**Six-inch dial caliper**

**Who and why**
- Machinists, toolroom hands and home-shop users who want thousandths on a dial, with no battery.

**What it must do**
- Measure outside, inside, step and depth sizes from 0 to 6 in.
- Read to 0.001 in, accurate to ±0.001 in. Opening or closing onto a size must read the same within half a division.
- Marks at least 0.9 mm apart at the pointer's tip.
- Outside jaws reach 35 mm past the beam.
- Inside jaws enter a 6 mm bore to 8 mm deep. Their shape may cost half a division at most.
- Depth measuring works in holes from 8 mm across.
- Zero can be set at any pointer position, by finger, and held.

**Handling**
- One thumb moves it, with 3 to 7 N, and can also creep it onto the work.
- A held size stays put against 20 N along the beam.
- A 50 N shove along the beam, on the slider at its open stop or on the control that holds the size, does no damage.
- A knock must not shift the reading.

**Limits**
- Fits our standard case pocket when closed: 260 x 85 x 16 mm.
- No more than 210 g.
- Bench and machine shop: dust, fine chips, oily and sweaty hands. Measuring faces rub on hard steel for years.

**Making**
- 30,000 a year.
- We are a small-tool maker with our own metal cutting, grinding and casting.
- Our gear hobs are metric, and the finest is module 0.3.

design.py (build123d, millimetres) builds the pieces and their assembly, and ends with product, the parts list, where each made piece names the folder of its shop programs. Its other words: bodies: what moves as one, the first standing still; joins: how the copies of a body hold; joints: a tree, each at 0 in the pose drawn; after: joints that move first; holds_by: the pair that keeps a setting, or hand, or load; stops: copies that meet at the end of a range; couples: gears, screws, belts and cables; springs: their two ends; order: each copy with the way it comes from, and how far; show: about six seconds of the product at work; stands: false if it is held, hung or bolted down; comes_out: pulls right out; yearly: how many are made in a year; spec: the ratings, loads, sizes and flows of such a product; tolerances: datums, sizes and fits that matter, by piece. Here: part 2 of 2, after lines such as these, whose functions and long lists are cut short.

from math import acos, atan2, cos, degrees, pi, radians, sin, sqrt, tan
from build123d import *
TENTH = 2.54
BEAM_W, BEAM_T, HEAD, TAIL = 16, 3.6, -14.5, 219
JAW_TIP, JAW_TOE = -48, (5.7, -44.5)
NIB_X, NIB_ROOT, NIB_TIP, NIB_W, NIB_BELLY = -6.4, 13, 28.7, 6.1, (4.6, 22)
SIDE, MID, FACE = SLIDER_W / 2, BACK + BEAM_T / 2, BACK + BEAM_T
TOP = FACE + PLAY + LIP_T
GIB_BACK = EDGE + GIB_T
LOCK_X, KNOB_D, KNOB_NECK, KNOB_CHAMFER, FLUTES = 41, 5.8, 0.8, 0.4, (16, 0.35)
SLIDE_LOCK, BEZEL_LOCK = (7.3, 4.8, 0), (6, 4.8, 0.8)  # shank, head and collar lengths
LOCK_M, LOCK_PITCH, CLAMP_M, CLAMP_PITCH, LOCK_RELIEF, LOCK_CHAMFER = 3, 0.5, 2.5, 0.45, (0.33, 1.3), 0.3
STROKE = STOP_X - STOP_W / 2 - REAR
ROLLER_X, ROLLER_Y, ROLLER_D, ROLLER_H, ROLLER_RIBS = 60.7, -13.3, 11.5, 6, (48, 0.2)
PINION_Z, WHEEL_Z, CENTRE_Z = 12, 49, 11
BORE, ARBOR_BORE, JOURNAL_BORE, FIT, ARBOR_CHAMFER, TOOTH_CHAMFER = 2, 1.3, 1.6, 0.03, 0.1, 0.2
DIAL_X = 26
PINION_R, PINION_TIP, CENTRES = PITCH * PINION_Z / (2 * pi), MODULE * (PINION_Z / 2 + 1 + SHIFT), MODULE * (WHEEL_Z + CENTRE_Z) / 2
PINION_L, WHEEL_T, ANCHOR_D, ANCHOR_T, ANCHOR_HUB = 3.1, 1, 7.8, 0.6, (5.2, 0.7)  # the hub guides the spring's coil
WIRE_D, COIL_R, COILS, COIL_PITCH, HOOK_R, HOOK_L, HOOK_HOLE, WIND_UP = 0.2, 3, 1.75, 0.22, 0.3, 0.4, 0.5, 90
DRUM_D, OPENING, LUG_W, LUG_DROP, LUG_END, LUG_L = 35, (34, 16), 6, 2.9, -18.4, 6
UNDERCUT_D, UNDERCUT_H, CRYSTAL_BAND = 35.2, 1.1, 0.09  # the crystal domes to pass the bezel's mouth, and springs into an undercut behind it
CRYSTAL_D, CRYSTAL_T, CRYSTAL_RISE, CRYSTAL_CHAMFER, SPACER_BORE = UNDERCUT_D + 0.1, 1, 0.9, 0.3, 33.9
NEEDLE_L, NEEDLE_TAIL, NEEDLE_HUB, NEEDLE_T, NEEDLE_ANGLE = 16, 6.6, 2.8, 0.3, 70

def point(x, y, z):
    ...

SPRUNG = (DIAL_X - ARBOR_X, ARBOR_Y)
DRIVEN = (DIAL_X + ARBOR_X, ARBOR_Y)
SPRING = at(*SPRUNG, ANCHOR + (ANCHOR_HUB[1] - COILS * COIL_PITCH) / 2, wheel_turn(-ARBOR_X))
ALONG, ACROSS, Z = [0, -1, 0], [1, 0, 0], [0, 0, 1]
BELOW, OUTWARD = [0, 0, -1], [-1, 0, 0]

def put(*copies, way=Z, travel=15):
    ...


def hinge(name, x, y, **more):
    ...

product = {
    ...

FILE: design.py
    "joins": [  # all screws but the two locks and the gib's also have thread lock
        ["Rack-1", "Beam-1", "glue"],
        *([f"Pillar-{k}", plate, "press"] for k in (1, 2) for plate in ("Main plate-1", "Bridge-1")),
        ["Drive wheel-1", "Drive pinion-1", "press"], ["Anchor disc-1", "Preload pinion-1", "press"], ["Needle-1", "Centre pinion-1", "press"],
        ["Spacer ring-1", "Bezel-1", "glue"], ["Dial-1", "Spacer ring-1", "glue"], ["Crystal-1", "Bezel-1", "snap"],
    ],
    "joints": [
        {"name": "slide", "type": "slide", "on": "beam", "moves": "slider", "at": point(DIAL_X, 0, MID), "axis": ALONG, "range": [0, STROKE],
         "after": {"slide lock": 180}, "holds_by": ["Gib-1", "Beam-1"]},
        hinge("drive arbor", *DRIVEN), hinge("preload arbor", *SPRUNG), hinge("needle", DIAL_X, 0),
        hinge("sprung wheel", *SPRUNG),  # it rides on the preload pinion's journal
        hinge("roller", ROLLER_X, ROLLER_Y),  # it floats in its slot until the thumb presses it on the beam
        hinge("bezel", DIAL_X, 0, after={"bezel lock": 180}, holds_by=["Bezel clamp-1", "Bezel-1"]),
        {"name": "slide lock", "type": "screw", "on": "slider", "moves": "slide lock", "at": point(LOCK_X, SIDE, MID), "axis": ACROSS,
         "pitch": LOCK_PITCH, "range": [0, 8 * 360], "comes_out": True},
        {"name": "bezel lock", "type": "screw", "on": "slider", "moves": "bezel lock", "at": point(DIAL_X, LUG_END, TOP), "axis": OUTWARD,
         "pitch": CLAMP_PITCH, "range": [0, 11 * 360], "comes_out": True},
    ],
    "stops": [{"joint": "slide", "at": 0, "between": ["Slider-1", "Beam-1"]}, {"joint": "slide", "at": STROKE, "between": ["Slider-1", "End stop-1"]}],
    "couples": [
        {"follows": "drive arbor", "drive": "slide", "ratio": degrees(1 / PINION_R), "between": ["Drive pinion-1", "Rack-1"]},
        {"follows": "preload arbor", "drive": "slide", "ratio": degrees(1 / PINION_R), "between": ["Preload pinion-1", "Rack-1"]},
        {"follows": "needle", "drive": "drive arbor", "ratio": -WHEEL_Z / CENTRE_Z, "between": ["Centre pinion-1", "Drive wheel-1"]},
        {"follows": "sprung wheel", "drive": "needle", "ratio": -CENTRE_Z / WHEEL_Z, "between": ["Sprung wheel-1", "Centre pinion-1"]},
        {"follows": "roller", "drive": "slide", "friction": True, "between": ["Thumb roller-1", "Beam-1"]},
    ],
    "springs": [{"copy": "Preload spring-1", "from": ["sprung wheel", list((SPRING * Pos(COIL_R, -HOOK_R, -HOOK_R - HOOK_L)).position)],
                 "to": ["preload arbor", list((SPRING * Rot(Z=360 * COILS) * Pos(COIL_R, HOOK_R, COILS * COIL_PITCH + HOOK_R + HOOK_L)).position)]}],
    "order": [
        put("Beam-1"), put("Rack-1"), put("Slider-1", way=ALONG, travel=240), put("Gib-1", way=ALONG, travel=60),
        put("Gib screw-1", "Tipped gib screw-1", way=ACROSS), put("Depth rod-1"),
        put("Rod screw-1", "Rod screw-2"),  # with the jaws shut, the rod's tip is then ground flush with the tail; the beam is washed and oiled
        {"group": "movement", "steps": [
            put("Main plate-1"), put("Pillar-1", "Pillar-2"), put("Drive pinion-1", "Preload pinion-1", way=BELOW), put("Drive wheel-1", "Sprung wheel-1"),
            put("Preload spring-1"), put("Anchor disc-1"), put("Centre pinion-1"), put("Bridge-1")]},
        put("@movement"),  # its pivots are oiled, the preload pinion is wound on by three teeth, and a pin in the setting holes holds the train
        put("Plate screw-1", "Plate screw-2", "Plate screw-3"),  # then the setting pin is pulled
        put("Housing-1"),
        {"group": "base", "steps": [put("Dial base-1"), put("O-ring-1", way=BELOW)]},
        put("@base"), put(*(f"Housing screw-{k}" for k in (1, 2, 3, 4))),
        put("End stop-1"), put("Stop screw-1", "Stop screw-2", way=BELOW),
        {"group": "thumb grip", "steps": [put("Roller holder-1"), put("Thumb roller-1", way=ACROSS)]},
        put("@thumb grip", way=OUTWARD), put("Holder screw-1", way=OUTWARD),
        {"group": "scale", "steps": [put("Bezel-1"), put("Spacer ring-1", way=BELOW), put("Dial-1", way=BELOW)]},
        put("@scale"), put("Needle-1"), put("Crystal-1"),  # the crystal's flat lies over the spacer ring's
        put("Bezel clamp-1", way=OUTWARD), put("Bezel lock screw-1", way=OUTWARD), put("Slide lock screw-1", way=ACROSS),
    ],
    "show": [
        {"move": {"slide lock": 180, "bezel lock": 180}, "seconds": 0.5},
        {"move": {"bezel": NEEDLE_ANGLE - 90}, "seconds": 0.6},
        {"move": {"bezel lock": 0}, "seconds": 0.4},
        {"move": {"slide": TENTH}, "seconds": 1.2},
        {"move": {"slide": 40 * TENTH}, "seconds": 1.8},
        {"move": {"slide": 10 * TENTH}, "seconds": 1.2},
        {"move": {"slide lock": 0}, "seconds": 0.5},
    ],
    "tolerances": {"Crystal": {"features": [{"at": [-CRYSTAL_D / 2, 0, CRYSTAL_T / 2], "size": [-CRYSTAL_BAND, CRYSTAL_BAND]}]},
                   "Drive wheel": {"features": [{"at": [ARBOR_BORE / 2, 0, WHEEL_T / 2], "size": "H7"}]}},
    "stands": False,  # it is held in the hand

    "spec": {"size": [NIB_TIP - JAW_TIP, TAIL - HEAD, None], "grams": 180,
             "loads": [{"joint": "slide", "newtons": 50},
                       {"on": "Slide lock screw-1", "newtons": 50, "way": ALONG, "at": point(LOCK_X, GIB_BACK + SLIDE_LOCK[0] + SLIDE_LOCK[1] / 2, MID)}],
             "work": [{"drive": "slide", "by": "finger", "out": "needle", "travel": 360 * STROKE / TENTH}]},
}
